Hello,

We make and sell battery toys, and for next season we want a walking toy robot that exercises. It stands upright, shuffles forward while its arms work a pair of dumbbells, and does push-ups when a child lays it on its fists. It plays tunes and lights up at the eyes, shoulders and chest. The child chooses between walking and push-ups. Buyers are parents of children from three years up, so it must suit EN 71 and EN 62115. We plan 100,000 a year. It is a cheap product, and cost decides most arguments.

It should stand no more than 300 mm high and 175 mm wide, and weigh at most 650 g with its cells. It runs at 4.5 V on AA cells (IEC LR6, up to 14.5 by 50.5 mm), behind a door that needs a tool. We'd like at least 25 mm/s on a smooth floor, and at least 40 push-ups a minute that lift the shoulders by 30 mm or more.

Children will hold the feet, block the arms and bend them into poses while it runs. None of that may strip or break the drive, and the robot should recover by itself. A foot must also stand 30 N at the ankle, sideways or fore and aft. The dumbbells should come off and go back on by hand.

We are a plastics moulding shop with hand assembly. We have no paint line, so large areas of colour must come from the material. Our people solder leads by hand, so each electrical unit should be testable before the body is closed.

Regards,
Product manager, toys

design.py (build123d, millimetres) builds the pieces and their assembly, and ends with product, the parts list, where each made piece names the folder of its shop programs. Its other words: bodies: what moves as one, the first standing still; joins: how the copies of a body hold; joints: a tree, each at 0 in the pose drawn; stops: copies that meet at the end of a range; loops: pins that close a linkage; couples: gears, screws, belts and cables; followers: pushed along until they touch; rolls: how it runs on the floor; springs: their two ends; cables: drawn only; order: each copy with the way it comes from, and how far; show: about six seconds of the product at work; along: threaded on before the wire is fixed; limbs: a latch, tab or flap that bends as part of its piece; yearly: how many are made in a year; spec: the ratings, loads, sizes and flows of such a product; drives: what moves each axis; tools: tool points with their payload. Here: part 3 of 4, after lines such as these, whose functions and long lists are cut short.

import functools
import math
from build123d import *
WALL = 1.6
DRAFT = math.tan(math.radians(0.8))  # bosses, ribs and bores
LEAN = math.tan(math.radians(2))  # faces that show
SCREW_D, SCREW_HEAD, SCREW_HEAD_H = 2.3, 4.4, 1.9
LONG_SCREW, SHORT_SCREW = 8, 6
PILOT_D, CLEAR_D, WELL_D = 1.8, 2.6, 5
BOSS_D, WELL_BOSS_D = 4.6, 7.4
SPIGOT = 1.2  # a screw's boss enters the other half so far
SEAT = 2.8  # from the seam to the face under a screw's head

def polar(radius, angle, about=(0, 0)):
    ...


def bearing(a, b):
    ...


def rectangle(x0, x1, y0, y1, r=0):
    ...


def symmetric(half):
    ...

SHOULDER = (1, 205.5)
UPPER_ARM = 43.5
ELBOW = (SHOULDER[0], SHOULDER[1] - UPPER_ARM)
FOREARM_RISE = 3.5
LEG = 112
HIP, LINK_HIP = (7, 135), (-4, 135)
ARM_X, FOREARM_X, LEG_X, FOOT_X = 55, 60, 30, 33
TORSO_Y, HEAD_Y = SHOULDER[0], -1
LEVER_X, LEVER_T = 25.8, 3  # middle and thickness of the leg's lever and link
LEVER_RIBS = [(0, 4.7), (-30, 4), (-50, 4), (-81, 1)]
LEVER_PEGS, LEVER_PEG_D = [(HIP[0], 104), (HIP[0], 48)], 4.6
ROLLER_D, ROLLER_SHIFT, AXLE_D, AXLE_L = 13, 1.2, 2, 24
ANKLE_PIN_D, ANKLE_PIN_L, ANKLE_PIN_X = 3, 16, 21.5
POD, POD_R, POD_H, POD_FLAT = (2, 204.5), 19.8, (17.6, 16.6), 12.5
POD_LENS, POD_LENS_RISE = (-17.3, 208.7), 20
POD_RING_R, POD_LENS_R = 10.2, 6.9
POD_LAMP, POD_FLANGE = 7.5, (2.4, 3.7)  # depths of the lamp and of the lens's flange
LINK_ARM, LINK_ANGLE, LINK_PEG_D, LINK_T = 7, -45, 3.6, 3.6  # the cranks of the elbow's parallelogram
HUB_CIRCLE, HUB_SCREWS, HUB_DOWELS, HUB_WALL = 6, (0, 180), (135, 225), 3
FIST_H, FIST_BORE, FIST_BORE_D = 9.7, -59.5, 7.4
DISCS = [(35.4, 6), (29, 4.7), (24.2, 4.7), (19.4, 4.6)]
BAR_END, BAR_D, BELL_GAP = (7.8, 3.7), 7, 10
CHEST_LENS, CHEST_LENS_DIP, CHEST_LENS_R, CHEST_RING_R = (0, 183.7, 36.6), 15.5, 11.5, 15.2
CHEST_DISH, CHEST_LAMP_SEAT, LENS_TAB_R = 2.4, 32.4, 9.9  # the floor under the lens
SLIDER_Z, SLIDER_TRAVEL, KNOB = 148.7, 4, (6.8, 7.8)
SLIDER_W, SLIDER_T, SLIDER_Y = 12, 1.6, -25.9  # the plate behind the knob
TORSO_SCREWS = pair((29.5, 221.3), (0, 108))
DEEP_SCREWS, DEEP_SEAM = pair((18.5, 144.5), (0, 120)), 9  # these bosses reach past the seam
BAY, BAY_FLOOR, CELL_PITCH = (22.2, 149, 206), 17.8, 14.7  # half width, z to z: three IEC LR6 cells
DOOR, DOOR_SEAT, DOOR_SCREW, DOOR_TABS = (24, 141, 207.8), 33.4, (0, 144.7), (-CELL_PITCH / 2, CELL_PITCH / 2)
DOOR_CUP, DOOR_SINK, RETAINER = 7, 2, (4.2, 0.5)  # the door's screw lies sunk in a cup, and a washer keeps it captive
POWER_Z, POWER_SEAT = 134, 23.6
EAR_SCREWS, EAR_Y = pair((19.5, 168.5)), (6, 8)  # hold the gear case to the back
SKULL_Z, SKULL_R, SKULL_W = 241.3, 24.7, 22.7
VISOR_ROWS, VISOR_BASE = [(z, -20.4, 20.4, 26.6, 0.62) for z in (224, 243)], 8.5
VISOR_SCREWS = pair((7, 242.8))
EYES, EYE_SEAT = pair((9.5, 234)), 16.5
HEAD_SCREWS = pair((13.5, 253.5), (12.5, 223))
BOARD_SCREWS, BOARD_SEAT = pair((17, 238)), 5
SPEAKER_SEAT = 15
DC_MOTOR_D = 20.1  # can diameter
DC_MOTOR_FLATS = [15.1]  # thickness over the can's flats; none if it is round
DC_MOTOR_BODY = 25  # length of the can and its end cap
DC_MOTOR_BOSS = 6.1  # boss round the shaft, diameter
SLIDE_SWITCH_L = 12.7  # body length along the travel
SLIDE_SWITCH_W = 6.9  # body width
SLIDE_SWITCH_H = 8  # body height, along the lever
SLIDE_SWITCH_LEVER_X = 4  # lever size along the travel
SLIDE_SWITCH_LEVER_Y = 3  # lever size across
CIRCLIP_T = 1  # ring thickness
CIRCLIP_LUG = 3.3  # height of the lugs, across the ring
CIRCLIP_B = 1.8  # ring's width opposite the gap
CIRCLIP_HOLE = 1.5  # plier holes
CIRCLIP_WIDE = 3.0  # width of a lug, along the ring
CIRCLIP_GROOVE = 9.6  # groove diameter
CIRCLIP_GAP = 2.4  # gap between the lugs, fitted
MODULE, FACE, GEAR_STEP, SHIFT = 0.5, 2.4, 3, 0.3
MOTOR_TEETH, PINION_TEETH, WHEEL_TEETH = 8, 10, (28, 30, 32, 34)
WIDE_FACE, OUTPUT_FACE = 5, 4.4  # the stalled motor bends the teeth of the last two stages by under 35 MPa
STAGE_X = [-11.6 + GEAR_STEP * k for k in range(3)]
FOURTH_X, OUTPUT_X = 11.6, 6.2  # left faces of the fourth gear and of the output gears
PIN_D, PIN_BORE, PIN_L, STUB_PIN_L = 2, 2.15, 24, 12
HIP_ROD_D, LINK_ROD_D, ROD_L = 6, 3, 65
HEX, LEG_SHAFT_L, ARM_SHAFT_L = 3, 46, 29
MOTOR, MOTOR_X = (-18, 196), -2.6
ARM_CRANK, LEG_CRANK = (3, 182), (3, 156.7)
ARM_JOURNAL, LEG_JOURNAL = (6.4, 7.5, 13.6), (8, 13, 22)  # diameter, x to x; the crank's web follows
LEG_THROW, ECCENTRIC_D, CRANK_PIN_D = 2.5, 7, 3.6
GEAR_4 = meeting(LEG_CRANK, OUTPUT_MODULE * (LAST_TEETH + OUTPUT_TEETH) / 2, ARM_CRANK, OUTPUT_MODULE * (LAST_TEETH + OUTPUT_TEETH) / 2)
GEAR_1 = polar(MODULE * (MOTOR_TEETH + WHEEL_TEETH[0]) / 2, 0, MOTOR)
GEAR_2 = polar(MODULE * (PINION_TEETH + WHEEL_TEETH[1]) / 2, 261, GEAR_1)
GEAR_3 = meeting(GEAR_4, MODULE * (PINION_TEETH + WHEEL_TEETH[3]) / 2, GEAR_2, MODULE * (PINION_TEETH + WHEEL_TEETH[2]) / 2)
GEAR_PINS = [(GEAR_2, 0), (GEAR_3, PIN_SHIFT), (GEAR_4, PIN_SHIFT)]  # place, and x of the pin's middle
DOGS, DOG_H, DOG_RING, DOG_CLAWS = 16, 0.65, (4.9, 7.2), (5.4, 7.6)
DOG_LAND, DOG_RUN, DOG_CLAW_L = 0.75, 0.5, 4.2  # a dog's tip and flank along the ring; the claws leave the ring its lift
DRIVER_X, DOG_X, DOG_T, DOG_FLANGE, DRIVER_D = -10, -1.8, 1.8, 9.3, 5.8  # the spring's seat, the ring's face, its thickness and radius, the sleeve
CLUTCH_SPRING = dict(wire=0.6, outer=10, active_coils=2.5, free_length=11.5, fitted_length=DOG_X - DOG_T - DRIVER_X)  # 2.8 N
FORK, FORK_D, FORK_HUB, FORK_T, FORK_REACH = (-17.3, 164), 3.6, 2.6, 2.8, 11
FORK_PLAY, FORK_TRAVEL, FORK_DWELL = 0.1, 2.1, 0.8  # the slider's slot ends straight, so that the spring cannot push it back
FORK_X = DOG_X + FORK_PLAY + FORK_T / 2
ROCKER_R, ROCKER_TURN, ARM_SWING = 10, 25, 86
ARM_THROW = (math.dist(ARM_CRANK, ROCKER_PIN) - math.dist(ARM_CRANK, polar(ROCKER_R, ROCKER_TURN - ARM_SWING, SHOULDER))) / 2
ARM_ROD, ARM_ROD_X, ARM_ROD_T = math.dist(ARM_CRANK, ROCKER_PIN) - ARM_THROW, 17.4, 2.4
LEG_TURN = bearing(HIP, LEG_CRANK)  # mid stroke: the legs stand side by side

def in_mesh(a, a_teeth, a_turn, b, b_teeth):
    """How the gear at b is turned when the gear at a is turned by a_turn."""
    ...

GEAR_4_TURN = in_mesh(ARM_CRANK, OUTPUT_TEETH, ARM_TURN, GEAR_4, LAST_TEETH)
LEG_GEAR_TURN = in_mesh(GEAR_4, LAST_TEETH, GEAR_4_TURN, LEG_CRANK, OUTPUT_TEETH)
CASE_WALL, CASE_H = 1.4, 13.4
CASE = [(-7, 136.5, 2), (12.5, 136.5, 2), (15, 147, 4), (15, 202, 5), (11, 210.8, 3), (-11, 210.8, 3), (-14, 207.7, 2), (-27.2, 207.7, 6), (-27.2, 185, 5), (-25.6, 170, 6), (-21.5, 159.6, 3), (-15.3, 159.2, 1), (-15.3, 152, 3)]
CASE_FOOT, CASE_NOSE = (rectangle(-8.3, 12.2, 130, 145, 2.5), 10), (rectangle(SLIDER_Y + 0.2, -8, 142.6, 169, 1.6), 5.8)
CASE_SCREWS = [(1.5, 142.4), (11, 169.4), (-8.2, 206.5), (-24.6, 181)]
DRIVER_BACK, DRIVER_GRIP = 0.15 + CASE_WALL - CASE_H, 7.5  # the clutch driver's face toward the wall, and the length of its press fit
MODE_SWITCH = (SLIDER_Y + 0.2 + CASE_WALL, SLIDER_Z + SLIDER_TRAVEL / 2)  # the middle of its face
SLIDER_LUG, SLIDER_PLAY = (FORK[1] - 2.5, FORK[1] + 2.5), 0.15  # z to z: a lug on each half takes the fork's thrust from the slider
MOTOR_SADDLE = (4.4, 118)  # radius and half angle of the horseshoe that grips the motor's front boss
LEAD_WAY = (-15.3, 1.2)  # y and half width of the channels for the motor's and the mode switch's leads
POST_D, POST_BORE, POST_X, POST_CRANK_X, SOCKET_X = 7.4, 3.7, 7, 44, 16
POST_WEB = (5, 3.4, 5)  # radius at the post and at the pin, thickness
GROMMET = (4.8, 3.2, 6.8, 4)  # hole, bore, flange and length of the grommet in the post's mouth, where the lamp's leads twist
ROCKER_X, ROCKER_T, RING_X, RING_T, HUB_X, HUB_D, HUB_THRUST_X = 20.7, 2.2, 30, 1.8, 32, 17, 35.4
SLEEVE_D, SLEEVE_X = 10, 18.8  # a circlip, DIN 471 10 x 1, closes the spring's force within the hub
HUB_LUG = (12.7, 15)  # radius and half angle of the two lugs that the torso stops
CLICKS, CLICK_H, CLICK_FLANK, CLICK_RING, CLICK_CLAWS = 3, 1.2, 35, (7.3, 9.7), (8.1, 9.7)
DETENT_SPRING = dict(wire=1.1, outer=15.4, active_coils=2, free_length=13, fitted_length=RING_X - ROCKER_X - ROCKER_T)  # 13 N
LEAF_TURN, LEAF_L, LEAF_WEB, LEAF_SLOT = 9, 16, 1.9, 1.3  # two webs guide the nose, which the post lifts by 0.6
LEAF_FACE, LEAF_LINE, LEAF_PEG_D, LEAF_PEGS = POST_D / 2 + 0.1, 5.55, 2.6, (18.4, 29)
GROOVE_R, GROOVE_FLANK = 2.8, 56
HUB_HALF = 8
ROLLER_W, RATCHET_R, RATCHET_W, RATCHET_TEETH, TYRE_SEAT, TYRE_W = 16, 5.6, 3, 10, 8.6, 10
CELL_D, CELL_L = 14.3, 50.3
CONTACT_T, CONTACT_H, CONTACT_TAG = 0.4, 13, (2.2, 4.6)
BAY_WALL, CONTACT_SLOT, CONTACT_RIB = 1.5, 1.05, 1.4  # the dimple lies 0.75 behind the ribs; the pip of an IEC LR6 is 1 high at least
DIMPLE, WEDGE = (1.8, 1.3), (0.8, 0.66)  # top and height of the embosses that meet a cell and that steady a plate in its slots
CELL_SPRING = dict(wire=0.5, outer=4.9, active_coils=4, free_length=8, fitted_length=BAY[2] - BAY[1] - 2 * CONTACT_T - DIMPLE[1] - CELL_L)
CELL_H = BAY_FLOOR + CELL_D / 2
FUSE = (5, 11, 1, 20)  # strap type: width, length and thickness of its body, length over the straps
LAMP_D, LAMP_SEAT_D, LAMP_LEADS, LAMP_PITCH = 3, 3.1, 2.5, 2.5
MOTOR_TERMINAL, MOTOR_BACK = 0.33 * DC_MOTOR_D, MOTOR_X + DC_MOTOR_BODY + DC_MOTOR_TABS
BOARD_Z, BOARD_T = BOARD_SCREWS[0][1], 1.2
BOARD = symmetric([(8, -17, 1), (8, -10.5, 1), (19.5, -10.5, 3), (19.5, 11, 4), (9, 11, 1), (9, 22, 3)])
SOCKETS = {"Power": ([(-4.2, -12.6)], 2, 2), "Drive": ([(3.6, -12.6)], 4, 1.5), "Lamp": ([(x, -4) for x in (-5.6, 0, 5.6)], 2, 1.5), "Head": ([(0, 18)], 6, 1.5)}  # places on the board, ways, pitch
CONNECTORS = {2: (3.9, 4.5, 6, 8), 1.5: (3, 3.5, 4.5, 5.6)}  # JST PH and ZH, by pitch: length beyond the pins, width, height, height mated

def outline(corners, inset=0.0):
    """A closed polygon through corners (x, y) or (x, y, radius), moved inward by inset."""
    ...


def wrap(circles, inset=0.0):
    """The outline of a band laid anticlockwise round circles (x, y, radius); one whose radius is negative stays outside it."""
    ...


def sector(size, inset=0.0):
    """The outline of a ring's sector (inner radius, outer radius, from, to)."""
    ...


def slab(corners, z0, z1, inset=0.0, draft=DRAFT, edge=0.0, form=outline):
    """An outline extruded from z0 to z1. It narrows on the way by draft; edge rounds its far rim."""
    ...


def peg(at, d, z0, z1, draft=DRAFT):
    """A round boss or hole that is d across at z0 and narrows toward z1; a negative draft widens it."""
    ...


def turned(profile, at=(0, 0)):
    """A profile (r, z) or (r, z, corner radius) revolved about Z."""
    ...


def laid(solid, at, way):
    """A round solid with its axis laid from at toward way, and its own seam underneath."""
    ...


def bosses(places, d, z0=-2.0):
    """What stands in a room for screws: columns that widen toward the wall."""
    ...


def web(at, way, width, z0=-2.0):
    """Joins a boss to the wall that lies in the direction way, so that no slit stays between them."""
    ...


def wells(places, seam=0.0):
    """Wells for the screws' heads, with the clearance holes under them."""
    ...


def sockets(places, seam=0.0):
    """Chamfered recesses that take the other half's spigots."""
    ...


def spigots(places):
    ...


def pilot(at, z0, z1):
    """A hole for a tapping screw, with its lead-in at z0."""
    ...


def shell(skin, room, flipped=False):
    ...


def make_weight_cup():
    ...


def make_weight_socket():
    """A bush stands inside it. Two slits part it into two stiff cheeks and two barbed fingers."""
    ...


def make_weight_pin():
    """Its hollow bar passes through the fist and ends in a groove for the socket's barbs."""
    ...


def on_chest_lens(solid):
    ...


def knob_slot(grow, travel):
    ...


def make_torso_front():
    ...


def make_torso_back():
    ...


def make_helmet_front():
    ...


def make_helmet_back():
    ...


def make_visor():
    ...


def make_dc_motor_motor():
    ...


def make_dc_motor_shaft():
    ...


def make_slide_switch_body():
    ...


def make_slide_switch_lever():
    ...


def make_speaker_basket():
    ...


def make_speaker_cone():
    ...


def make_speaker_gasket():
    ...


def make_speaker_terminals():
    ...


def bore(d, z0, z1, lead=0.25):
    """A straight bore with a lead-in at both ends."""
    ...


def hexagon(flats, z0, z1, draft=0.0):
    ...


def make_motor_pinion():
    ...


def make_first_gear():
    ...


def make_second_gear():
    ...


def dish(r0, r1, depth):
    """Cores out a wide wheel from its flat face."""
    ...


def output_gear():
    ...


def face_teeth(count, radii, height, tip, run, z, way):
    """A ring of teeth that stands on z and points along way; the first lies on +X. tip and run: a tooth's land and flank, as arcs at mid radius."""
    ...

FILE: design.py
def dogs(z, way, turn=0.0):
    return [Rot(0, 0, turn) * tooth for tooth in face_teeth(DOGS, DOG_RING, DOG_H, DOG_LAND, DOG_RUN, z, way)]


def claws(radii, z0, z1, turn):
    """Three of the six claws of a sliding coupling."""
    return [slab((*radii, a - 29.7, a + 29.7), z0, z1, draft=0.009, form=sector) for a in range(turn, turn + 360, 120)]


def make_leg_gear():
    """Runs on the driver's sleeve. Its hub bears on the left crank, which turns with it."""
    r, end, crown = LEG_JOURNAL[0] / 2, OUTPUT_X - LEG_JOURNAL[1], OUTPUT_X - DOG_X - DOG_H - 0.1
    with BuildPart() as gear:
        output_gear()
        add(turned([(0, end), (r - 0.3, end), (r - 0.05, end + 0.3), (r + 0.05, 0), (DOG_RING[1] + 0.3, 1), (DOG_RING[1] + 0.2, crown), (0, crown)]))
        add(dogs(crown, 1, LEG_GEAR_TURN - LEG_TURN + 180 / DOGS))
        sleeve = DRIVER_D / 2
        add(turned([(0, end), (HEX / 2 + 0.5, end), (HEX / 2 + 0.55, -2.4), (sleeve + 0.02, -2.4), (sleeve + 0.1, crown - 0.3), (sleeve + 0.4, crown), (0, crown)]), mode=Mode.SUBTRACT)
        add(dish(4.7, 6.7, crown - 2.4), mode=Mode.SUBTRACT)
    return gear.part


def make_clutch_driver():
    """Pressed on the leg shaft; Z is the distance from the middle of the robot. It seats the spring and drives the ring by its claws."""
    r, (d, start, _), back, end = DRIVER_D / 2, LEG_JOURNAL, DRIVER_BACK, OUTPUT_X + 2
    with BuildPart() as driver:
        add(turned([(0, -start), (d / 2 - 0.3, -start), (d / 2 - 0.05, 0.3 - start), (d / 2 - 0.05, back), (DOG_CLAWS[1] + 0.1, back), (DOG_CLAWS[1] + 0.1, DRIVER_X), (r + 0.1, DRIVER_X), (r - 0.06, end - 0.4), (r - 0.4, end), (0, end)]))
        add(claws(DOG_CLAWS, DRIVER_X - 0.2, DRIVER_X + DOG_CLAW_L, 0))
        add([hexagon(HEX - 0.09, DRIVER_GRIP - start, -start, -0.005), peg((0, 0), 4, -start, 0.55 - start, 1), hexagon(HEX + 0.05, DRIVER_GRIP - start, end, -0.009)], mode=Mode.SUBTRACT)
    return driver.part


def make_dog_ring():
    """Slides on the driver's sleeve; the fork bears on its flange."""
    r = DRIVER_D / 2 + 0.12
    with BuildPart() as ring:
        add(turned([(r, 0), (DOG_FLANGE, 0), (DOG_FLANGE, -DOG_T), (4.15, -DOG_T), (4.05, -DOG_T - 3), (r + 0.3, -DOG_T - 3), (r + 0.05, -DOG_T - 2.7)]))
        add([*dogs(0, 1), *claws(DOG_CLAWS, 0.2 - DOG_T, -DOG_T - DOG_CLAW_L, 60)])
    return ring.part


def crank_shaft(length):
    with BuildPart() as shaft:
        with BuildSketch():
            RegularPolygon(HEX / 2, 6, major_radius=False)
        extrude(amount=length / 2, both=True)
    return shaft.part


def make_leg_shaft():
    return crank_shaft(LEG_SHAFT_L)


def make_arm_shaft():
    return crank_shaft(ARM_SHAFT_L)


def crank(journal, shaft, throw, pin_d, face, tip):
    """Z is the distance from the middle of the robot. Its journal runs in the gear case, and its web ends at face."""
    (d, start, web), r = journal, pin_d / 2
    with BuildPart() as part:
        add(turned([(0, start), (d / 2 - 0.4, start), (d / 2 - 0.009 * (web - start), start + 0.3), (d / 2, web), (0, web)]))
        add(slab([(0, 0, d / 2 + 1), (throw, 0, r + 0.9)], web, face, form=wrap))
        add(turned([(0, face - 1), (r, face - 1), (r - 0.05, tip - 0.3), (r - 0.4, tip), (0, tip)], (throw, 0)))
        add([hexagon(HEX - 0.1, shaft / 2, start, -0.004), peg((0, 0), 4, start, start + 0.55, 1)], mode=Mode.SUBTRACT)
    return part.part


def make_leg_crank():
    """Its pin is a stout eccentric."""
    face, tip = LEVER_X - LEVER_T / 2 - 0.2, LEVER_X + LEVER_T / 2 + 0.1
    with BuildPart() as part:
        add(crank(LEG_JOURNAL, LEG_SHAFT_L, LEG_THROW, ECCENTRIC_D, face, tip))
        add(peg((LEG_THROW, 0), ECCENTRIC_D - 4, tip, face + 0.4), mode=Mode.SUBTRACT)
    return part.part

def make_arm_crank():
    return crank(ARM_JOURNAL, ARM_SHAFT_L, ARM_THROW, CRANK_PIN_D, ARM_ROD_X - ARM_ROD_T / 2 - 0.2, ROCKER_X - 0.5)


def eyed_link(length, width, eye, thickness, pin_d):
    with BuildPart() as link:
        with BuildSketch():
            with Locations((0, 0), (0, -length)):
                Circle(eye)
            Rectangle(width, length, align=(Align.CENTER, Align.MAX))
            fillet([v for v in vertices() if abs(abs(v.X) - width / 2) < 0.01], 2)
        extrude(amount=thickness / 2, both=True)
        add([Pos(0, y) * bore(pin_d + 0.2, -thickness / 2, thickness / 2) for y in (0, -length)], mode=Mode.SUBTRACT)
    return link.part


def make_arm_rod():
    return eyed_link(ARM_ROD, 3.4, 3.2, ARM_ROD_T, CRANK_PIN_D)


def make_shift_fork():
    """Drawn in side view about its rod. Its jaw straddles the leg gear's dogs, and its peg runs in the slider's slot."""
    axis, line = Vector(LEG_CRANK) - Vector(FORK), bearing(LEG_CRANK, FORK)
    rod = lambda length, taper: turned([(0, 0), (FORK_D / 2 + taper, 0), (FORK_D / 2, length - 0.4), (FORK_D / 2 - 0.4, length), (0, length)])
    inner = DOG_RING[1] + 0.6
    with BuildPart() as fork:
        with BuildSketch():
            add(Face(wrap([(0, 0, FORK_HUB), (*polar(inner + 1.5, line, tuple(axis)), 4.4)])))
            add(Pos(axis) * Face(sector((inner, inner + 2.7, line - 95, line + 95))))
            with Locations(axis):
                Circle(inner, mode=Mode.SUBTRACT)
        extrude(amount=FORK_T / 2, both=True)
        add([rod(FORK_REACH + FORK_TRAVEL, 0.12), Rot(180, 0, 0) * rod(FORK_REACH, 0.1), laid(rod(FORK[0] - SLIDER_Y + SLIDER_T, 0), (0, 0), (-1, 0))])
    return fork.part


def motor_outline(grow):
    r, flat = DC_MOTOR_D / 2 + grow, DC_MOTOR_FLATS[0] / 2 + grow
    corner = math.sqrt(r * r - flat * flat)
    arcs = [Edge.make_three_point_arc((way * flat, way * corner), (0, way * r), (-way * flat, way * corner)) for way in (1, -1)]
    return Wire([arcs[0], Edge.make_line(arcs[0] @ 1, arcs[1] @ 0), arcs[1], Edge.make_line(arcs[1] @ 1, arcs[0] @ 0)])


def motor_cup(grow, z0, z1, draft=0.01):
    return Pos(*MOTOR) * Solid.make_loft([Pos(0, 0, z) * motor_outline(grow + draft * abs(z1 - z)) for z in (z0, z1)], ruled=True)


def case_bodies(wall=0.0):
    base = -0.4 * bool(wall)
    return [slab(corners, base, h - wall, wall, 0.01) for corners, h in ((CASE, CASE_H), CASE_FOOT, CASE_NOSE)]


def pin_seats(left):
    """Each gear pin, and how far from the seam the thrust face of its boss and the floor of its seat stand."""
    starts, ends = (STAGE_X[1], STAGE_X[2], OUTPUT_X - OUTPUT_FACE - 0.2), (STAGE_X[2] + FACE + 0.2, FOURTH_X, FOURTH_X)
    return [(p, end + 0.2 if left else 0.2 - start, PIN_L / 2 + 0.1 + (x if left else -x)) for (p, x), start, end in zip(GEAR_PINS, starts, ends)]


def post_shank(grow, z0, z1):
    """The post's taper, from z1 inward to z0."""
    return peg((0, 0), POST_D + grow - 0.018 * (POST_CRANK_X - z1), z1, z0, 0.009)


def on_leaf(x, y):
    """A point of a detent leaf, which is drawn about the shoulder with its nose on +X."""
    return polar(math.hypot(x, y), LEAF_TURN + bearing((0, 0), (x, y)), SHOULDER)


@functools.cache
def case_skin(left):
    ear, (way_y, way_w) = EAR_SCREWS[0], LEAD_WAY
    with BuildPart() as skin:
        add([*case_bodies(), peg(CASE_SCREWS[3], WELL_BOSS_D + 0.2, 0, CASE_H - 0.2)])
        add([peg(p, d + 3, 8, LEVER_X - HUB_HALF - 0.2) for p, d in ((HIP, HIP_ROD_D), (LINK_HIP, LINK_ROD_D))])
        add([peg(SHOULDER, 10.3, 12, SOCKET_X), peg(LEG_CRANK, LEG_JOURNAL[0] + 3.6, 12, LEG_JOURNAL[2] - 0.15)])
        add(slab(rectangle(10, TORSO_Y + POWER_SEAT - SLIDE_SWITCH_H - 0.05, POWER_Z + 1.8, POWER_Z + 3.2), 0, 5))  # backs the power switch
        add([slab(rectangle(*EAR_Y, ear[1] + way * 1.35, ear[1] + way * 4), 12, ear[0] + 3, draft=0.009) for way in (1, -1)])
        add(slab(rectangle(*EAR_Y, ear[1] - 2, ear[1] + 2), 12, ear[0] - 1.4, 0.06, 0.009))
        add(slab(rectangle(SLIDER_Y - SLIDER_T + 0.1, FORK[0] - FORK_D, *SLIDER_LUG), 0, SLIDER_W / 2 + SLIDER_PLAY + WALL))  # guides the slider
        channel = [(way_y + way * way_w, way_y + way * (way_w + 1.3)) for way in (1, -1)]
        if left:
            back = MOTOR_X + DC_MOTOR_BODY + 1.4
            add(motor_cup(1.3, 10, back, DRAFT))
            add([slab(rectangle(*ys, 205, 208.8), 0, back - 0.3, draft=0.009) for ys in channel])
            add([peg(MOTOR, DC_MOTOR_BOSS + 0.05, 30, 20, 0), *(slab(rectangle(MOTOR[0] - 2, MOTOR[0] + 2, MOTOR[1] + z - 1.3, MOTOR[1] + z + 1.3), 30, 20, draft=0) for z in (-6.6, 6.6))], mode=Mode.SUBTRACT)
            add(slab(rectangle(GEAR_1[0] - 1.15, GEAR_1[0] + 0.3, GEAR_1[1] - 2.5, GEAR_1[1] + 2.5), 0.2, STAGE_X[1] + FACE + 0.4))  # keeps the first gear on its pin
            add(peg(GEAR_2, 4.3, 0.2, pin_seats(True)[0][1]))
            add([peg(p, 4.8, 12, floor + 1.3) for p, _, floor in pin_seats(True)[1:]])  # seat the third and fourth gears' pins
            add(wells(CASE_SCREWS), mode=Mode.SUBTRACT)
        else:
            add([slab(rectangle(*ys, 170, 204), 13, CASE_H + 1.8) for ys in channel])
            add([peg(GEAR_1, 4.8, 12, 18.9), peg(GEAR_4, 4.3, 0.2, pin_seats(False)[2][1])])
            add(spigots(CASE_SCREWS))
        add([Pos(*SHOULDER) * post_shank(0.14, POST_X, SOCKET_X + 0.01), peg(SHOULDER, POST_BORE + 0.4, POST_X + 0.5, 4, 0)], mode=Mode.SUBTRACT)
        add([peg(p, d + 0.22, web + 0.5, z, 0.009) for p, (d, _, web), z in ((ARM_CRANK, ARM_JOURNAL, OUTPUT_X - 0.3), (LEG_CRANK, LEG_JOURNAL, 11.5))], mode=Mode.SUBTRACT)
        add([peg(p, d + 1, z + 0.1, z - 0.4, 1) for p, d, z in ((SHOULDER, POST_D - 0.4, SOCKET_X), (ARM_CRANK, ARM_JOURNAL[0] + 0.15, CASE_H), (LEG_CRANK, LEG_JOURNAL[0] + 0.15, LEG_JOURNAL[2] - 0.15))], mode=Mode.SUBTRACT)
    return skin.part


@functools.cache
def case_room(left):
    y, z = MODE_SWITCH
    seats = pin_seats(left)
    with BuildPart() as room:
        add(case_bodies(CASE_WALL))
        add(slab(rectangle(y, y + SLIDE_SWITCH_H + 0.05, z - SLIDE_SWITCH_L / 2 - 0.1, z + SLIDE_SWITCH_L / 2 + 0.1), -1, 9, -1.3, -DRAFT), mode=Mode.SUBTRACT)
        add(slab(rectangle(y, y + SLIDE_SWITCH_H + 0.05, z - SLIDE_SWITCH_L / 2 - 0.1, z + SLIDE_SWITCH_L / 2 + 0.1), SLIDE_SWITCH_W / 2 + 0.05, -0.4, draft=-DRAFT))
        add([slab(rectangle(y - 3, y + 1, z - 4.5, z + 4.5), -0.4, 2), slab(rectangle(y + 7, y + 12, z - 5.6, z + 5.6), -0.4, 1)])  # lever and pins
        add(slab(rectangle(y - 3, y + 1, FORK[1] - FORK_D / 2 - 0.15, FORK[1] + FORK_D / 2 + 0.15), -0.4, CASE_NOSE[1] - CASE_WALL))  # the fork's peg
        add(slab(rectangle(SLIDER_Y - SLIDER_T - 1, SLIDER_Y + 0.35, SLIDER_LUG[0] - 1, SLIDER_LUG[1] + 1), -0.4, SLIDER_W / 2 + SLIDER_PLAY))  # the slider's way between the lugs
        add([slab(rectangle(-3.5, 16, 199, 213), -0.4, 4.6), slab(rectangle(-15, -11, 140, 145), -0.4, 1.8), *[slab(rectangle(-15, -2, 207.9, 213), -0.4, 6.2)] * (not left)])  # ways for leads
        add([peg(p, 4.3, z0, 20, -DRAFT) for p, z0, _ in seats], mode=Mode.SUBTRACT)
        add([web(FORK, 270, FORK_D + 2.8, 7), peg(ARM_CRANK, ARM_JOURNAL[0] + 3, OUTPUT_X + 0.15, 20, -DRAFT)], mode=Mode.SUBTRACT)
        add(Pos(*SHOULDER) * slab((1, 4.9, LEAF_TURN + 62, LEAF_TURN + 298), POST_X - 1.4, 20, draft=-DRAFT, form=sector), mode=Mode.SUBTRACT)  # open behind, for the leaf
        add([peg(on_leaf(LEAF_LINE, -at), LEAF_PEG_D + 0.06, POST_X + 0.2, 20, -0.009) for at in LEAF_PEGS], mode=Mode.SUBTRACT)
        add([peg(p, d + 3, 6, 20, -DRAFT) for p, d in ((HIP, HIP_ROD_D), (LINK_HIP, LINK_ROD_D))], mode=Mode.SUBTRACT)
        if left:
            add([motor_cup(1.4, 20, -1), web(CASE_SCREWS[3], 70, 5), web(CASE_SCREWS[2], 0, 4, POST_X - 1.4)], mode=Mode.SUBTRACT)
            add(motor_cup(0.04, -0.4, MOTOR_X + DC_MOTOR_BODY + 0.05))
            add([*bosses(CASE_SCREWS, WELL_BOSS_D), web(CASE_SCREWS[3], 180, 4)], mode=Mode.SUBTRACT)
            add(slab(rectangle(GEAR_1[0] - 1.15, GEAR_1[0] + 0.4, GEAR_1[1] - 2.6, GEAR_1[1] + 2.6), -1, 13, draft=-0.01), mode=Mode.SUBTRACT)
            add(sockets(CASE_SCREWS))
            add([peg(p, PIN_D + 1, z0 - 0.1, z0 + 0.5, 1) for p, z0, _ in seats[1:]])  # lead the pins in as the case closes
        else:
            r, half = MOTOR_SADDLE
            add(Pos(*MOTOR) * slab((DC_MOTOR_BOSS / 2 + 0.02, r, 180 - half, 180 + half), 0.05 - MOTOR_X, 20, draft=-0.009, form=sector), mode=Mode.SUBTRACT)
            add(peg(GEAR_1, 4.6, 0.2 - STAGE_X[0], 20, -DRAFT), mode=Mode.SUBTRACT)
            add(peg(GEAR_1, PIN_D - 0.03, 11, STUB_PIN_L - STAGE_X[1] - FACE - 0.2, 0))
            add([*bosses(CASE_SCREWS, BOSS_D + 0.2), web(CASE_SCREWS[1], 0, 3.6), web(CASE_SCREWS[2], 90, 3.6, 6.2), web(CASE_SCREWS[3], 180, 3.6)], mode=Mode.SUBTRACT)
            add([pilot(p, -SPIGOT, 11.5) for p in CASE_SCREWS])
            add([peg(p, 1.3, floor - 0.1, CASE_H - CASE_WALL) for p, _, floor in seats[1:]])  # core out the bosses under the pins
        add([peg(p, PIN_D + 0.03, floor, z0 - 0.5, -0.01) for p, z0, floor in seats])
        add(peg(FORK, FORK_D + 0.35, 6.5, CASE_H + 0.5, 0.01))
        for p, r in ((HIP, HIP_ROD_D / 2), (LINK_HIP, LINK_ROD_D / 2)):  # the rods are pressed into the right half
            land, end = r + (0.03 if left else -0.02), LEVER_X - HUB_HALF
            add(turned([(0, 5.5), (r + 0.3, 5.5), (r + 0.15, end - 3.5), (land + 0.035 * left, end - 3.2), (land, end), (0, end)], p))
    return room.part


def make_left_case():
    return shell(case_skin(True), case_room(True))


def make_right_case():
    return shell(case_skin(False), case_room(False), flipped=True)


def make_mode_slider():
    rise, r, low = 5.4, FORK_D / 2 + 0.1, FORK[1] - SLIDER_TRAVEL
    slot = [(FORK_X, FORK[1], r), (FORK_X - FORK_TRAVEL, low + FORK_DWELL, r), (FORK_X - FORK_TRAVEL, low, r)]
    lever = rectangle(-SLIDE_SWITCH_LEVER_Y / 2, SLIDE_SWITCH_LEVER_Y / 2, SLIDER_Z - SLIDE_SWITCH_LEVER_X / 2, SLIDER_Z + SLIDE_SWITCH_LEVER_X / 2)
    with BuildPart() as slider:
        add(slab(rectangle(-SLIDER_W / 2, SLIDER_W / 2, SLIDER_Z - 8.7, FORK[1] + 3.4, 1), 0, SLIDER_T))
        add(slab(knob_slot(0, 0), 1, SLIDER_T + rise, edge=0.8, form=wrap))
        add([slab(rectangle(-4, 4, SLIDER_Z + z - 0.35, SLIDER_Z + z + 0.35), SLIDER_T + rise - 0.5, 9, draft=-0.3) for z in (-2.2, -0.75, 0.75, 2.2)], mode=Mode.SUBTRACT)
        add(slab(lever, 0, rise - 0.4, draft=0.01), mode=Mode.SUBTRACT)
        add([slab(ends, 0, SLIDER_T, draft=0, form=wrap) for ends in (slot[:2], slot[1:])], mode=Mode.SUBTRACT)
    return slider.part


def nose(deeper=0.0):
    """The V of a detent leaf's nose and of the post's groove, on +X."""
    wide = lambda r: 0.3 + (r - GROOVE_R) / math.tan(math.radians(GROOVE_FLANK))
    return [(r, side * wide(r)) for r, side in ((GROOVE_R - deeper, 1), (GROOVE_R - deeper, -1), (LEAF_FACE + 1, -1), (LEAF_FACE + 1, 1))]


def make_detent_leaf():
    """Drawn about the shoulder. Its root is pressed on two pegs of the gear case, which stand far apart so that it cannot rock."""
    half, back, end = (CASE_H - CASE_WALL - POST_X) / 2, LEAF_FACE + 2 * LEAF_WEB + LEAF_SLOT, -LEAF_PEGS[1] - 2.2
    root = [(back, -LEAF_PEGS[0] - 3, 3), (LEAF_LINE + 2.2, 2 - LEAF_PEGS[1], 3), (LEAF_LINE + 2.2, end, 1.5), (LEAF_LINE - 2.2, end, 1.5), (LEAF_LINE - 2.2, -LEAF_L - 1.2, 1)]
    with BuildPart() as leaf:
        with BuildSketch():
            add(Face(outline([(LEAF_FACE, -LEAF_L, 2), (LEAF_FACE, 2.2, 0.8), (back, 2.2, 3), *root])))
            add(Face(outline(nose())))
            with Locations(((LEAF_FACE + back) / 2, -(LEAF_L + 1.2) / 2)):
                SlotOverall(LEAF_L - 1.2, LEAF_SLOT, rotation=90, mode=Mode.SUBTRACT)
            with Locations((LEAF_LINE + 0.3, -sum(LEAF_PEGS) / 2)):  # cores out the root
                SlotOverall(LEAF_PEGS[1] - LEAF_PEGS[0] - 2 * LEAF_PEG_D, LEAF_SLOT, rotation=90, mode=Mode.SUBTRACT)
        extrude(amount=half, both=True)
        add([Pos(LEAF_LINE, -at) * bore(LEAF_PEG_D, -half, half) for at in LEAF_PEGS], mode=Mode.SUBTRACT)
    return leaf.part


def make_shoulder_post():
    """Hollow for the lamp's leads; Z is the distance from the middle of the robot."""
    top, shoulder, r = POST_CRANK_X + POST_WEB[2], FOREARM_X - LINK_T / 2 - 0.2, LINK_PEG_D / 2
    mouth = POST_BORE / 2 + DRAFT * (top - POST_X)
    with BuildPart() as post:
        add(post_shank(0, POST_X, POST_CRANK_X))
        add(peg((0, 0), POST_D + 1, POST_X, POST_X + 0.4, 0) - peg((0, 0), POST_D - 1.4, POST_X, POST_X + 0.4, -1), mode=Mode.SUBTRACT)
        add([Rot(0, 0, way * (LEAF_TURN - LINK_ANGLE)) * slab(nose(0.1), POST_X, CASE_H - CASE_WALL + 0.2, draft=0.009) for way in (1, -1)], mode=Mode.SUBTRACT)  # a groove for each side
        add(slab([(0, 0, POST_WEB[0]), (LINK_ARM, 0, POST_WEB[1])], POST_CRANK_X, top, form=wrap))
        add(turned([(0, top - 1), (3.2, top - 1), (2.95, shoulder), (r, shoulder), (r - 0.04, shoulder + LINK_T + 0.2), (r - 0.3, shoulder + LINK_T + 0.5), (0, shoulder + LINK_T + 0.5)], (LINK_ARM, 0)))
        add(peg((LINK_ARM, 0), 2.8, POST_CRANK_X, shoulder - 3, LEAN), mode=Mode.SUBTRACT)
        add(turned([(0, POST_X), (POST_BORE / 2, POST_X), (mouth, top - 0.6), (mouth + 0.6, top), (0, top)]), mode=Mode.SUBTRACT)
    return post.part


def clicks(z, deeper=0.0):
    """The click ring's teeth, which stand on z; made deeper and wider, the hub's notches."""
    slope, (r0, r1) = math.tan(math.radians(CLICK_FLANK)), CLICK_RING
    return face_teeth(CLICKS, (r0 - 3 * deeper, r1 + 3 * deeper) if deeper else CLICK_RING, CLICK_H + deeper, 0.6 - 2 * deeper / slope, (CLICK_H + deeper) / slope, z, 1)


def notches():
    return clicks(RING_X + RING_T - HUB_X, 0.15)


def make_shoulder_rocker():
    """Turns on the hub's sleeve when the clutch slips. Its claws drive the click ring, and the arm rod hangs on its pin."""
    r, pin, collar = SLEEVE_D / 2 + 0.12, CRANK_PIN_D / 2, ROCKER_T + 5.4
    shoulder, tip = ARM_ROD_X + ARM_ROD_T / 2 + 0.2 - ROCKER_X, CASE_H + 1.5 - ROCKER_X
    with BuildPart() as rocker:
        add(slab([(0, 0, CLICK_CLAWS[1] + 0.05), (ROCKER_R, 0, 3.2)], 0, ROCKER_T, form=wrap))
        add([peg((0, 0), 12.9, 1, collar), *claws(CLICK_CLAWS, ROCKER_T - 0.2, collar, 0)])
        add(turned([(0, tip), (pin - 0.4, tip), (pin - 0.05, tip + 0.3), (pin, shoulder), (pin + 0.7, shoulder), (pin + 0.8, 0.5), (0, 0.5)], (ROCKER_R, 0)))
        add(turned([(0, 0), (r, 0), (r + 0.08, collar - 0.3), (r + 0.35, collar), (0, collar)]), mode=Mode.SUBTRACT)
    return rocker.part


def make_click_ring():
    """Slides on the hub's sleeve and in the rocker's claws; its spring presses its teeth into the hub's notches."""
    with BuildPart() as ring:
        add(peg((0, 0), 2 * CLICK_RING[1] + 0.5, 0, RING_T))
        add([*clicks(RING_T), *claws(CLICK_CLAWS, 0.2, -5.4, 60)])
        add(bore(SLEEVE_D + 0.4, 0, RING_T), mode=Mode.SUBTRACT)
    return ring.part


def make_shoulder_hub():
    """Screwed to the upper arm. Its sleeve carries ring, spring and rocker, with a circlip behind them."""
    r, flange, face = HUB_D / 2, HUB_THRUST_X - 0.1 - HUB_X, ARM_X - POD_H[1] - HUB_X
    sleeve, end, seat, groove, clip = SLEEVE_D / 2, SLEEVE_X - HUB_X, ROCKER_X - HUB_X, CIRCLIP_GROOVE, CIRCLIP_T
    with BuildPart() as hub:
        add(turned([(0, end), (sleeve - 0.3, end), (sleeve, end + 0.4), (sleeve, seat - clip), (groove / 2, seat - clip), (groove / 2, seat + 0.1), (sleeve, seat + 0.1), (sleeve + 0.11, 0), (10.1, 0), (10.05, flange - 0.6), (9.5, flange), (r, flange), (r - 0.04, face - 0.3), (r - 0.3, face), (0, face)]))
        add([slab((9, HUB_LUG[0], a - HUB_LUG[1], a + HUB_LUG[1]), 0, flange - 0.3, draft=0.009, form=sector) for a in (0, 180)])
        add(notches(), mode=Mode.SUBTRACT)
        add([peg(polar(HUB_CIRCLE, a), CLEAR_D - 0.1, face - 0.5, face + 1.4, 0.05) for a in HUB_DOWELS])
        add([pilot(polar(HUB_CIRCLE, a), face, 0.8) for a in HUB_SCREWS], mode=Mode.SUBTRACT)
        add([Pos(0, 0, -HUB_X) * post_shank(0.2, SLEEVE_X, HUB_X + face), peg((0, 0), POST_D + 0.7, face, face - 0.4, 1), *(peg(polar(HUB_CIRCLE, a), 2.4, face, 1.8) for a in (45, 90, 270, 315))], mode=Mode.SUBTRACT)
    return hub.part


def make_elbow_link():
    return eyed_link(UPPER_ARM, 4.6, 3.7, LINK_T, LINK_PEG_D)


def rod_hub(d, wall):
    half = [(d / 2 + wall, LEVER_T / 2), (d / 2 + wall - 0.1, HUB_HALF), (d / 2 + 0.4, HUB_HALF), (d / 2 + 0.13, HUB_HALF - 0.3)]
    return turned([*half, (d / 2 + 0.07, 0), *((r, -z) for r, z in half[::-1])])


def make_leg_lever():
    """Drawn about the hip. The crank's eccentric runs in the slot of its head; its edges are ribbed on both faces."""
    reach, slot = math.dist(HIP, LEG_CRANK), ECCENTRIC_D / 2 + 0.1
    pegs, end = [(0, z - HIP[1]) for _, z in LEVER_PEGS], LEVER_RIBS[-1][0]
    eye = pegs[0][1]
    shank = symmetric([(4.5, -2), (4.5, eye + 9, 8), (6.2, eye + 3, 8), (6.2, eye - 3, 8), (4.5, eye - 9, 8), (4.5, end)])
    taper = Plane.YZ * slab([*LEVER_RIBS, (end, 0), (0, 0)], -8, 8, draft=0)
    ribs = (slab(shank, 0, 5) - slab(shank, LEVER_T / 2, 6, 2.3, -DRAFT)) & taper
    with BuildPart() as lever:
        with BuildSketch():
            SlotCenterPoint((0, -LEG / 2), (0, 0), 8)
            add(Face(wrap([(0, 0, HIP_ROD_D / 2 + 2.1), (*polar(reach - LEG_THROW, LEG_TURN), slot + 2.7)])))
            SlotCenterPoint(polar(reach, LEG_TURN), polar(reach + LEG_THROW, LEG_TURN), 2 * slot + 5.6)
            with Locations(*pegs):
                Circle(5.3)
            SlotCenterPoint(polar(reach, LEG_TURN), polar(reach + LEG_THROW + 0.2, LEG_TURN), 2 * slot, mode=Mode.SUBTRACT)
        extrude(amount=LEVER_T / 2, both=True)
        add([ribs, ribs.mirror(Plane.XY)])
        add([peg((0, 0), HIP_ROD_D + 2, -6, 6, 0), *(peg(p, LEVER_PEG_D + 0.1, -2, 2, 0) for p in pegs)], mode=Mode.SUBTRACT)
        add(rod_hub(HIP_ROD_D, 2))
        add(Pos(0, -LEG) * bore(ANKLE_PIN_D + 0.15, -LEVER_T / 2, LEVER_T / 2), mode=Mode.SUBTRACT)
    return lever.part


def make_leg_link():
    with BuildPart() as link:
        with BuildSketch():
            Rectangle(4.6, LEG, align=(Align.CENTER, Align.MAX))
            with Locations((0, 0), (0, -LEG)):
                Circle(3.5)
            Circle(2.5, mode=Mode.SUBTRACT)
        extrude(amount=LEVER_T / 2, both=True)
        add(rod_hub(LINK_ROD_D, 1.7))
        add(Pos(0, -LEG) * bore(ANKLE_PIN_D + 0.15, -LEVER_T / 2, LEVER_T / 2), mode=Mode.SUBTRACT)
    return link.part


def make_roller():
    half, pitch = ROLLER_W / 2, 360 / RATCHET_TEETH
    ratchet = [polar(r, pitch * (k + 0.5 + t)) for k in range(RATCHET_TEETH) for r, t in ((4.5, -0.24), (RATCHET_R, -0.13), (RATCHET_R, 0.13), (4.5, 0.24))]
    with BuildPart() as roller:
        add(slab(ratchet, half - RATCHET_W, half, draft=0))
        add(turned([(0, -half), (TYRE_SEAT / 2 - 0.6, -half), (TYRE_SEAT / 2 - 0.06, 0.8 - half), (TYRE_SEAT / 2 + 0.06, half - RATCHET_W), (0, half - RATCHET_W)]))
        add([bore(PIN_BORE, -half, half), peg((0, 0), PIN_BORE + 0.3, -half, half - 1, 0.01)], mode=Mode.SUBTRACT)
    return roller.part


def make_tyre():
    with BuildPart() as tyre:
        Cylinder(ROLLER_D / 2, TYRE_W, align=(Align.CENTER, Align.CENTER, Align.MAX))
        fillet(tyre.edges().filter_by(GeomType.CIRCLE), 0.7)
        Hole(TYRE_SEAT / 2 - 0.25)
    return tyre.part


@functools.cache
def chest_lens_skin():
    r = CHEST_LENS_R
    with BuildPart() as skin:
        with BuildSketch(Plane.XZ):
            with BuildLine():
                Polyline((0, 4.6), (0, 0), (r, 0), (r - 0.1, 2))
                TangentArc((0, 4.6), (r - 0.1, 2), tangent=(1, 0))
            make_face()
        revolve(axis=Axis.Z)
        add([slab(rectangle(-2, 2, way * (LENS_TAB_R - 0.6), way * (LENS_TAB_R + 0.6)), 0.3, -1.5) for way in (1, -1)])
    return skin.part


def make_chest_lens():
    r = LENS_TAB_R - 0.7
    with BuildPart() as lens:
        add(chest_lens_skin())
        add(Solid.make_loft([Pos(0, 0, z) * outline([polar(size, a) for a in range(0, 360, 20)]) for size, z in ((r, 0), (r - 0.2, 1.3), (3, 3), (0.5, 3.3))], ruled=True), mode=Mode.SUBTRACT)  # facets spread the light
    return lens.part


def make_shoulder_lens():
    r, (front, back) = POD_LENS_R, POD_FLANGE
    with BuildPart() as lens:
        add(turned([(0, -POD_LAMP), (2.7, -POD_LAMP), (2.8, -back), (r + 1.15, -back), (r + 1.15, -front), (r - 0.05, -front), (r - 0.1, -1.5), (0, -1.5)]))
        add(slab(rectangle(-1.5, 1.5, -r - 2.2, r + 2.2), -back, -front, draft=0))  # keys
        add(Solid.make_loft([Pos(0, 0, z) * outline([polar(size - 0.6 * (k % 2) * (z < -1), 15 * k) for k in range(24)]) for size, z in ((r - 0.3, -1.5), (2.2, -0.2))], ruled=True))
        add(peg((0, 0), LAMP_SEAT_D, -POD_LAMP, -3, 0), mode=Mode.SUBTRACT)
    return lens.part


def make_battery_door():
    w, z0, z1 = DOOR
    with BuildPart() as door:
        add(slab(rectangle(-w, w, z0, z1, 1), 0, WALL, edge=0.4))
        add([slab(rectangle(x - 3, x + 3, z1 - 1.6, z1 + 1.7), 0, -1.3) for x in DOOR_TABS])
        add([slab(rectangle(-BAY[0] + 2, BAY[0] - 2, z - 0.5, z + 0.5), 0, -0.8) for z in (BAY[1] + 16, BAY[2] - 16)])  # keep the cells down
        add([slab(rectangle(-8, 8, z - 0.5, z + 0.5), WALL, WALL + 0.5, draft=0.3) for z in (z0 + 12, z0 + 14.5, z0 + 17)])  # grip for a thumb
        add(peg(DOOR_SCREW, DOOR_CUP, 0, -DOOR_SINK))
        add([peg(DOOR_SCREW, SCREW_HEAD + 0.3, WALL - DOOR_SINK, WALL, -DRAFT), peg(DOOR_SCREW, CLEAR_D, -DOOR_SINK, WALL, 0)], mode=Mode.SUBTRACT)
    return door.part


def contact_span(cells):
    """About the cell nearest the side wall. A bridge spans two cells."""
    outer, inner = BAY[0] - CELL_PITCH, CELL_PITCH * (cells - 0.5) - 0.58
    return (-inner, outer) if cells == 1 else (-outer, inner)


def contact_outline(cells):
    """The flat blank. Its tag passes through the bay's floor."""
    (x0, x1), y0, (w, long) = contact_span(cells), BAY_FLOOR - CELL_H, CONTACT_TAG
    tag = [(-w / 2, y0, 0.2), (-w / 2, y0 - long, 0.8), (w / 2, y0 - long, 0.8), (w / 2, y0, 0.2)]
    return [(x0, y0, 0.4), *tag, (x1, y0, 0.4), (x1, y0 + CONTACT_H, 1), (x0, y0 + CONTACT_H, 1)]


def contact_embosses(cells):
    (x0, x1), y = contact_span(cells), BAY_FLOOR - CELL_H + 2.4
    return [*(((CELL_PITCH * k, 0), *DIMPLE) for k in range(cells)), ((x0 + 2, y), *WEDGE), ((x1 - 2, y), *WEDGE)]


def contact_blank(cells):
    with BuildPart() as plate:
        extrude(Face(outline(contact_outline(cells))), CONTACT_T, dir=(0, 0, 1))
        for at, d, h in contact_embosses(cells):
            add(peg(at, d + 2 * h, CONTACT_T, CONTACT_T + h, 1))
            add(peg(at, d + 2 * h, 0, h, 1), mode=Mode.SUBTRACT)
    return plate.part


def contact(cells):
    """As fitted: its tag is bent over behind the bay's floor."""
    (w, long), t, behind = CONTACT_TAG, CONTACT_T, BAY_FLOOR - CELL_H - BAY_WALL
    leg = long - BAY_WALL + 0.1
    with BuildPart() as plate:
        add(contact_blank(cells))
        add(slab(rectangle(-w, w, behind + 0.7, behind - long), -1, 1, draft=0), mode=Mode.SUBTRACT)
        with BuildSketch(Plane.YZ):
            add(Face(outline([(behind + 0.7, 0), (behind - t, 0, 2 * t), (behind - t, leg), (behind, leg), (behind, t, t), (behind + 0.7, t)])))
        extrude(amount=w / 2, both=True)
    return plate.part


def make_end_contact():
    return contact(1)


def make_bridge_contact():
    return contact(2)


def coil(spring):
    with BuildPart() as tube:
        with BuildSketch():
            Circle(spring["outer"] / 2)
            Circle(spring["outer"] / 2 - spring["wire"], mode=Mode.SUBTRACT)
        extrude(amount=spring["fitted_length"])
    return tube.part


def make_detent_spring():
    return coil(DETENT_SPRING)


def make_clutch_spring():
    return coil(CLUTCH_SPRING)


def make_cell_spring():
    return coil(CELL_SPRING)


def make_sound_board():
    with BuildPart() as board:
        extrude(Face(outline(BOARD)), BOARD_T, dir=(0, 0, 1))
        with Locations(*((x, 0, BOARD_T) for x, _ in BOARD_SCREWS)):
            Hole(CLEAR_D / 2)
    return board.part


# Bought parts
def make_screw(length):
    r, head = SCREW_D / 2, SCREW_HEAD / 2
    with BuildPart() as screw:
        add(turned([(0, -length), (0.25, -length), (r, 0.8 * SCREW_D - length), (r, 0), (head, 0), (head, 1.1), (1.45, SCREW_HEAD_H), (0, SCREW_HEAD_H)]))
        with Locations((0, 0, SCREW_HEAD_H)):
            Box(2.4, 0.55, 1.8, mode=Mode.SUBTRACT)
            Box(0.55, 2.4, 1.8, mode=Mode.SUBTRACT)
    return screw.part


def make_retaining_washer():
    """Grips the door's screw behind the door, so that the two come off together; drawn as stretched by the thread."""
    d, t = RETAINER
    with BuildPart() as washer:
        Cylinder(d / 2, t, align=(Align.CENTER, Align.CENTER, Align.MAX))
        Hole(SCREW_D / 2)
    return washer.part


def make_circlip_ring():
    inner = CIRCLIP_GROOVE / 2  # it sits on the groove's floor
    across = CIRCLIP_GAP / 2 + CIRCLIP_WIDE / 2  # from the middle to a plier hole
    with BuildPart() as ring:
        with BuildSketch() as flat:
            with Locations((0, 0.2 * CIRCLIP_B)):
                Circle(inner + 0.8 * CIRCLIP_B)  # off centre: the ring thins towards its lugs
            with Locations((-across, -0.6 * inner), (across, -0.6 * inner)):
                Rectangle(CIRCLIP_WIDE, inner + CIRCLIP_LUG, align=(Align.CENTER, Align.MAX))
            Circle(inner + CIRCLIP_LUG, mode=Mode.INTERSECT)
            Circle(inner, mode=Mode.SUBTRACT)
            Rectangle(CIRCLIP_GAP, inner + 2 * CIRCLIP_LUG, align=(Align.CENTER, Align.MAX), mode=Mode.SUBTRACT)
            fillet(flat.vertices(), 0.15 * CIRCLIP_B)
            down = math.sqrt((inner + CIRCLIP_LUG - CIRCLIP_HOLE) ** 2 - across**2)
            with Locations((-across, -down), (across, -down)):
                Circle(CIRCLIP_HOLE / 2, mode=Mode.SUBTRACT)  # for the pliers
        extrude(amount=CIRCLIP_T)
    return ring.part


def make_fuse():
    """Lies along -Y from the tip of one strap, with the straps' backs on Z = 0."""
    w, length, t, over = FUSE
    with BuildPart() as fuse:
        with Locations((0, -over / 2)):
            Box(w - 1.5, over, 0.15, align=(Align.CENTER, Align.CENTER, Align.MIN))
            with Locations((0, 0, 0.15)):
                Box(w, length, t)
    return fuse.part


def make_grommet():
    hole, bore_d, flange, length = GROMMET
    with BuildPart() as grommet:
        add(turned([(bore_d / 2, -length), (hole / 2 - 0.2, -length), (hole / 2 + 0.2, 0.8 - length), (hole / 2 + 0.2, 0), (flange / 2, 0), (flange / 2, 0.8, 0.3), (bore_d / 2, 0.8, 0.6)]))
    return grommet.part


def make_pin(d, length):
    with BuildPart() as pin:
        Cylinder(d / 2, length, align=(Align.CENTER, Align.CENTER, Align.MIN))
        chamfer(pin.edges().filter_by(GeomType.CIRCLE), d / 10)
    return pin.part


def make_cell():
    r = CELL_D / 2
    with BuildPart() as cell:
        add(turned([(0, 0), (r - 0.4, 0), (r, 0.5), (r, CELL_L - 1.7), (r - 0.4, CELL_L - 1.2), (2.55, CELL_L - 1.2), (2.55, CELL_L), (0, CELL_L)]))
    return cell.part


def make_lamp():
    """Its flange's front lies on Z = 0; the leads are cropped."""
    r = LAMP_D / 2
    with BuildPart() as lamp:
        add(turned([(0, -1), (r + 0.4, -1), (r + 0.4, 0), (r, 0), (r, 4.15, r - 0.05), (0, 4.15)]))
        with Locations((-LAMP_PITCH / 2, 0, -1), (LAMP_PITCH / 2, 0, -1)):
            Box(0.5, 0.5, LAMP_LEADS, align=(Align.CENTER, Align.CENTER, Align.MAX))
    return lamp.part


def make_capacitor():
    """A ceramic disc whose leads are spread to the motor's terminals."""
    with BuildPart() as capacitor:
        add(turned([(0, -1), (2.6, -1, 0.9), (2.6, 1, 0.9), (0, 1)], (0, -3.6)))
        add([slab([(way * 1.3, -2.6, 0.25), (way * MOTOR_TERMINAL, -0.25, 0.25)], -0.25, 0.25, draft=0, form=wrap) for way in (1, -1)])
    return capacitor.part


def socket_size(name):
    _, ways, pitch = SOCKETS[name]
    ends, *sizes = CONNECTORS[pitch]
    return pitch * (ways - 1) + ends, *sizes

def make_socket(name):
    length, width, height, _ = socket_size(name)
    with BuildPart() as socket:  # its pins, which are soldered through the board, are left out
        Box(length, width, height, align=(Align.CENTER, Align.CENTER, Align.MIN))
        with Locations((0, 0, 2)):
            Box(length - 1, width - 1, height, align=(Align.CENTER, Align.CENTER, Align.MIN), mode=Mode.SUBTRACT)
        with Locations((0, width / 2, 2)):
            Box(2, 1.2, height, align=(Align.CENTER, Align.CENTER, Align.MIN), mode=Mode.SUBTRACT)  # keyway
    return socket.part


def make_plug(name):
    length, width, _, mated = socket_size(name)
    with BuildPart() as plug:
        with Locations((0, 0, 2)):
            Box(length - 1, width - 1, mated - 2, align=(Align.CENTER, Align.CENTER, Align.MIN))
        with Locations((0, width / 2 - 0.5, 2)):
            Box(1.8, 1, mated - 2, align=(Align.CENTER, Align.CENTER, Align.MIN))  # key
    return plug.part


def side(x, at=(0, 0), turn=0.0, way=1):
    """Places a piece drawn in side view at x, turned about at, with its Z along way."""
    return Plane.YZ.offset(x).location * Pos(*at) * Rot(0, 0, turn) * Rot(90 - 90 * way, 0, 0)


def facing(y, way):
    """Places a piece drawn in front view on the seam y; way 1 is the front half, -1 the back."""
    return Plane((0, y, 0), x_dir=(way, 0, 0), z_dir=(0, -way, 0)).location


def wrist(way):
    return side(way * FOREARM_X, ELBOW, -FOREARM_RISE)


def bell(way, end):
    """The widest line of a dumbbell's upper (1) or lower (-1) end."""
    return wrist(way) * Plane((FIST_BORE, end * (BELL_GAP + DISCS[0][1] / 2), 0), x_dir=(1, 0, 0), z_dir=(0, end, 0)).location


def pod_lens(way, depth=0.0):
    ahead = polar(1, 180 - POD_LENS_RISE)
    return side(way * ARM_X) * Plane(POD_LENS, x_dir=(0, 0, 1), z_dir=ahead).offset(depth).location


def bay_end(end, x, depth=0.0):
    """On a cell's axis, depth from the contact plate at the bay's top (1) or bottom (-1), looking into the bay."""
    z = (BAY[2] if end > 0 else BAY[1]) - end * depth
    return Plane((x, TORSO_Y + CELL_H, z), x_dir=(-end, 0, 0), z_dir=(0, 0, -end)).location


SIDES = (1, -1)
FRONT, BACK, FACE_SIDE, NAPE = facing(TORSO_Y, 1), facing(TORSO_Y, -1), facing(HEAD_Y, 1), facing(HEAD_Y, -1)
ON_BOARD = facing(HEAD_Y + BOARD_SEAT, 1) * Pos(0, BOARD_Z)
CELLS = [(-1, CELL_PITCH), (1, 0), (-1, -CELL_PITCH)]  # the end of the bay that each cell's minus pole faces, and x
LINK_TOP, LINK_FOOT = polar(LINK_ARM, LINK_ANGLE, SHOULDER), polar(LINK_ARM, LINK_ANGLE, ELBOW)
GEAR_3_TURN = in_mesh(GEAR_4, WHEEL_TEETH[3], GEAR_4_TURN, GEAR_3, PINION_TEETH)
GEAR_2_TURN = in_mesh(GEAR_3, WHEEL_TEETH[2], GEAR_3_TURN, GEAR_2, PINION_TEETH)
GEAR_1_TURN = in_mesh(GEAR_2, WHEEL_TEETH[1], GEAR_2_TURN, GEAR_1, PINION_TEETH)
MOTOR_TURN = in_mesh(GEAR_1, WHEEL_TEETH[0], GEAR_1_TURN, MOTOR, MOTOR_TEETH)
MODE_PLACE = facing(MODE_SWITCH[0] + SLIDE_SWITCH_H, 1) * Pos(0, MODE_SWITCH[1]) * Rot(0, 0, 90)
POWER_PLACE = BACK * Pos(0, POWER_Z, POWER_SEAT - SLIDE_SWITCH_H)
SPEAKER_PLACE = NAPE * Pos(0, SKULL_Z, SPEAKER_SEAT) * Rot(0, 0, 180)
LEAF_X = (POST_X + CASE_H - CASE_WALL) / 2
TAG_Y, FUSE_Z = TORSO_Y + BAY_FLOOR - BAY_WALL - CONTACT_T, BAY[2] - 0.6  # the face of a contact's bent tag, and the top of the fuse

if __name__ == "__main__":
    screw, short_screw, lamp, switch, lever = make_screw(LONG_SCREW), make_screw(SHORT_SCREW), make_lamp(), make_slide_switch_body(), make_slide_switch_lever()
    ring, leg_crank, arm_crank, arm_rod, leaf, circlip = make_click_ring(), make_leg_crank(), make_arm_crank(), make_arm_rod(), make_detent_leaf(), make_circlip_ring()
    post, rocker, hub, spring, elbow_link, lens = make_shoulder_post(), make_shoulder_rocker(), make_shoulder_hub(), make_detent_spring(), make_elbow_link(), make_shoulder_lens()
    cup, weight_pin, weight_socket, leg_lever, leg_link, roller, tyre = make_weight_cup(), make_weight_pin(), make_weight_socket(), make_leg_lever(), make_leg_link(), make_roller(), make_tyre()
    pin, ankle_pin, cell, cell_spring = make_pin(PIN_D, PIN_L), make_pin(ANKLE_PIN_D, ANKLE_PIN_L), make_cell(), make_cell_spring()
    end_contact, bridge, grommet = make_end_contact(), make_bridge_contact(), make_grommet()
    assembly = Compound(children=[
        FRONT * make_torso_front(),  # Torso front-1
        BACK * make_torso_back(),  # Torso back-1
        *[BACK * Pos(*p, SEAT - DEEP_SEAM * (p in DEEP_SCREWS)) * screw for p in TORSO_SCREWS + DEEP_SCREWS],  # Torso screw
        FRONT * on_chest_lens(Pos(0, 0, -CHEST_DISH)) * make_chest_lens(),  # Chest lens-1
        FRONT * Pos(*CHEST_LENS[:2], CHEST_LAMP_SEAT) * lamp,  # Chest lamp-1
        facing(SLIDER_Y, 1) * make_mode_slider(),  # Mode slider-1
        MODE_PLACE * switch,  # Switch body-1
        MODE_PLACE * lever,  # Switch lever-1
        POWER_PLACE * switch,  # Switch body-2
        POWER_PLACE * lever,  # Switch lever-2
        BACK * Pos(0, 0, DOOR_SEAT) * make_battery_door(),  # Battery door-1
        BACK * Pos(*DOOR_SCREW, DOOR_SEAT + WALL - DOOR_SINK) * screw,  # Door screw-1
        BACK * Pos(*DOOR_SCREW, DOOR_SEAT - DOOR_SINK) * make_retaining_washer(),  # Retaining washer-1
        *[bay_end(end, -end * CELL_PITCH) * end_contact for end in SIDES],  # End contact
        *[bay_end(end, end * CELL_PITCH) * bridge for end in SIDES],  # Bridge contact
        facing(TAG_Y, 1) * Pos(-CELL_PITCH, FUSE_Z) * make_fuse(),  # Fuse-1
        *[bay_end(end, x, CONTACT_T) * cell_spring for end, x in CELLS],  # Cell spring
        *[bay_end(end, x, CONTACT_T + CELL_SPRING["fitted_length"]) * cell for end, x in CELLS],  # Cell
        FACE_SIDE * make_helmet_front(),  # Helmet front-1
        NAPE * make_helmet_back(),  # Helmet back-1
        *[NAPE * Pos(*p, SEAT) * screw for p in HEAD_SCREWS],  # Head screw
        FACE_SIDE * make_visor(),  # Visor-1
        *[NAPE * Pos(*p, -VISOR_BASE) * screw for p in VISOR_SCREWS],  # Visor screw
        *[FACE_SIDE * Pos(*p, EYE_SEAT) * lamp for p in EYES],  # Eye lamp
        SPEAKER_PLACE * make_speaker_basket(),  # Speaker basket-1
        SPEAKER_PLACE * make_speaker_cone(),  # Speaker cone-1
        SPEAKER_PLACE * make_speaker_gasket(),  # Speaker gasket-1
        SPEAKER_PLACE * make_speaker_terminals(),  # Speaker terminals-1
        ON_BOARD * make_sound_board(),  # Sound board-1
        *[ON_BOARD * Pos(x, 0, BOARD_T) * short_screw for x, _ in BOARD_SCREWS],  # Board screw
        *[ON_BOARD * Pos(*p, BOARD_T) * make_socket("Power") for p in SOCKETS["Power"][0]],  # Power socket
        *[ON_BOARD * Pos(*p, BOARD_T) * make_plug("Power") for p in SOCKETS["Power"][0]],  # Power plug
        *[ON_BOARD * Pos(*p, BOARD_T) * make_socket("Drive") for p in SOCKETS["Drive"][0]],  # Drive socket
        *[ON_BOARD * Pos(*p, BOARD_T) * make_plug("Drive") for p in SOCKETS["Drive"][0]],  # Drive plug
        *[ON_BOARD * Pos(*p, BOARD_T) * make_socket("Lamp") for p in SOCKETS["Lamp"][0]],  # Lamp socket
        *[ON_BOARD * Pos(*p, BOARD_T) * make_plug("Lamp") for p in SOCKETS["Lamp"][0]],  # Lamp plug
        *[ON_BOARD * Pos(*p, BOARD_T) * make_socket("Head") for p in SOCKETS["Head"][0]],  # Head socket
        *[ON_BOARD * Pos(*p, BOARD_T) * make_plug("Head") for p in SOCKETS["Head"][0]],  # Head plug
        side(0) * make_left_case(),  # Left case-1
        side(0) * make_right_case(),  # Right case-1
        *[side(SEAT, p) * screw for p in CASE_SCREWS],  # Case screw
        *[facing(EAR_Y[0], 1) * Pos(*p) * screw for p in EAR_SCREWS],  # Mounting screw
        side(MOTOR_X, MOTOR, 90, -1) * make_dc_motor_motor(),  # Motor-1
        side(MOTOR_X, MOTOR, 0, -1) * make_dc_motor_shaft(),  # Motor shaft-1
        side(MOTOR_BACK - 0.4, (MOTOR[0] - 1, MOTOR[1]), -90) * make_capacitor(),  # Motor capacitor-1
        side(STAGE_X[0], MOTOR, MOTOR_TURN) * make_motor_pinion(),  # Motor pinion-1
        side(STAGE_X[0], GEAR_1, GEAR_1_TURN) * make_first_gear(),  # First gear-1
        side(STAGE_X[1], GEAR_2, GEAR_2_TURN) * make_second_gear(),  # Second gear-1
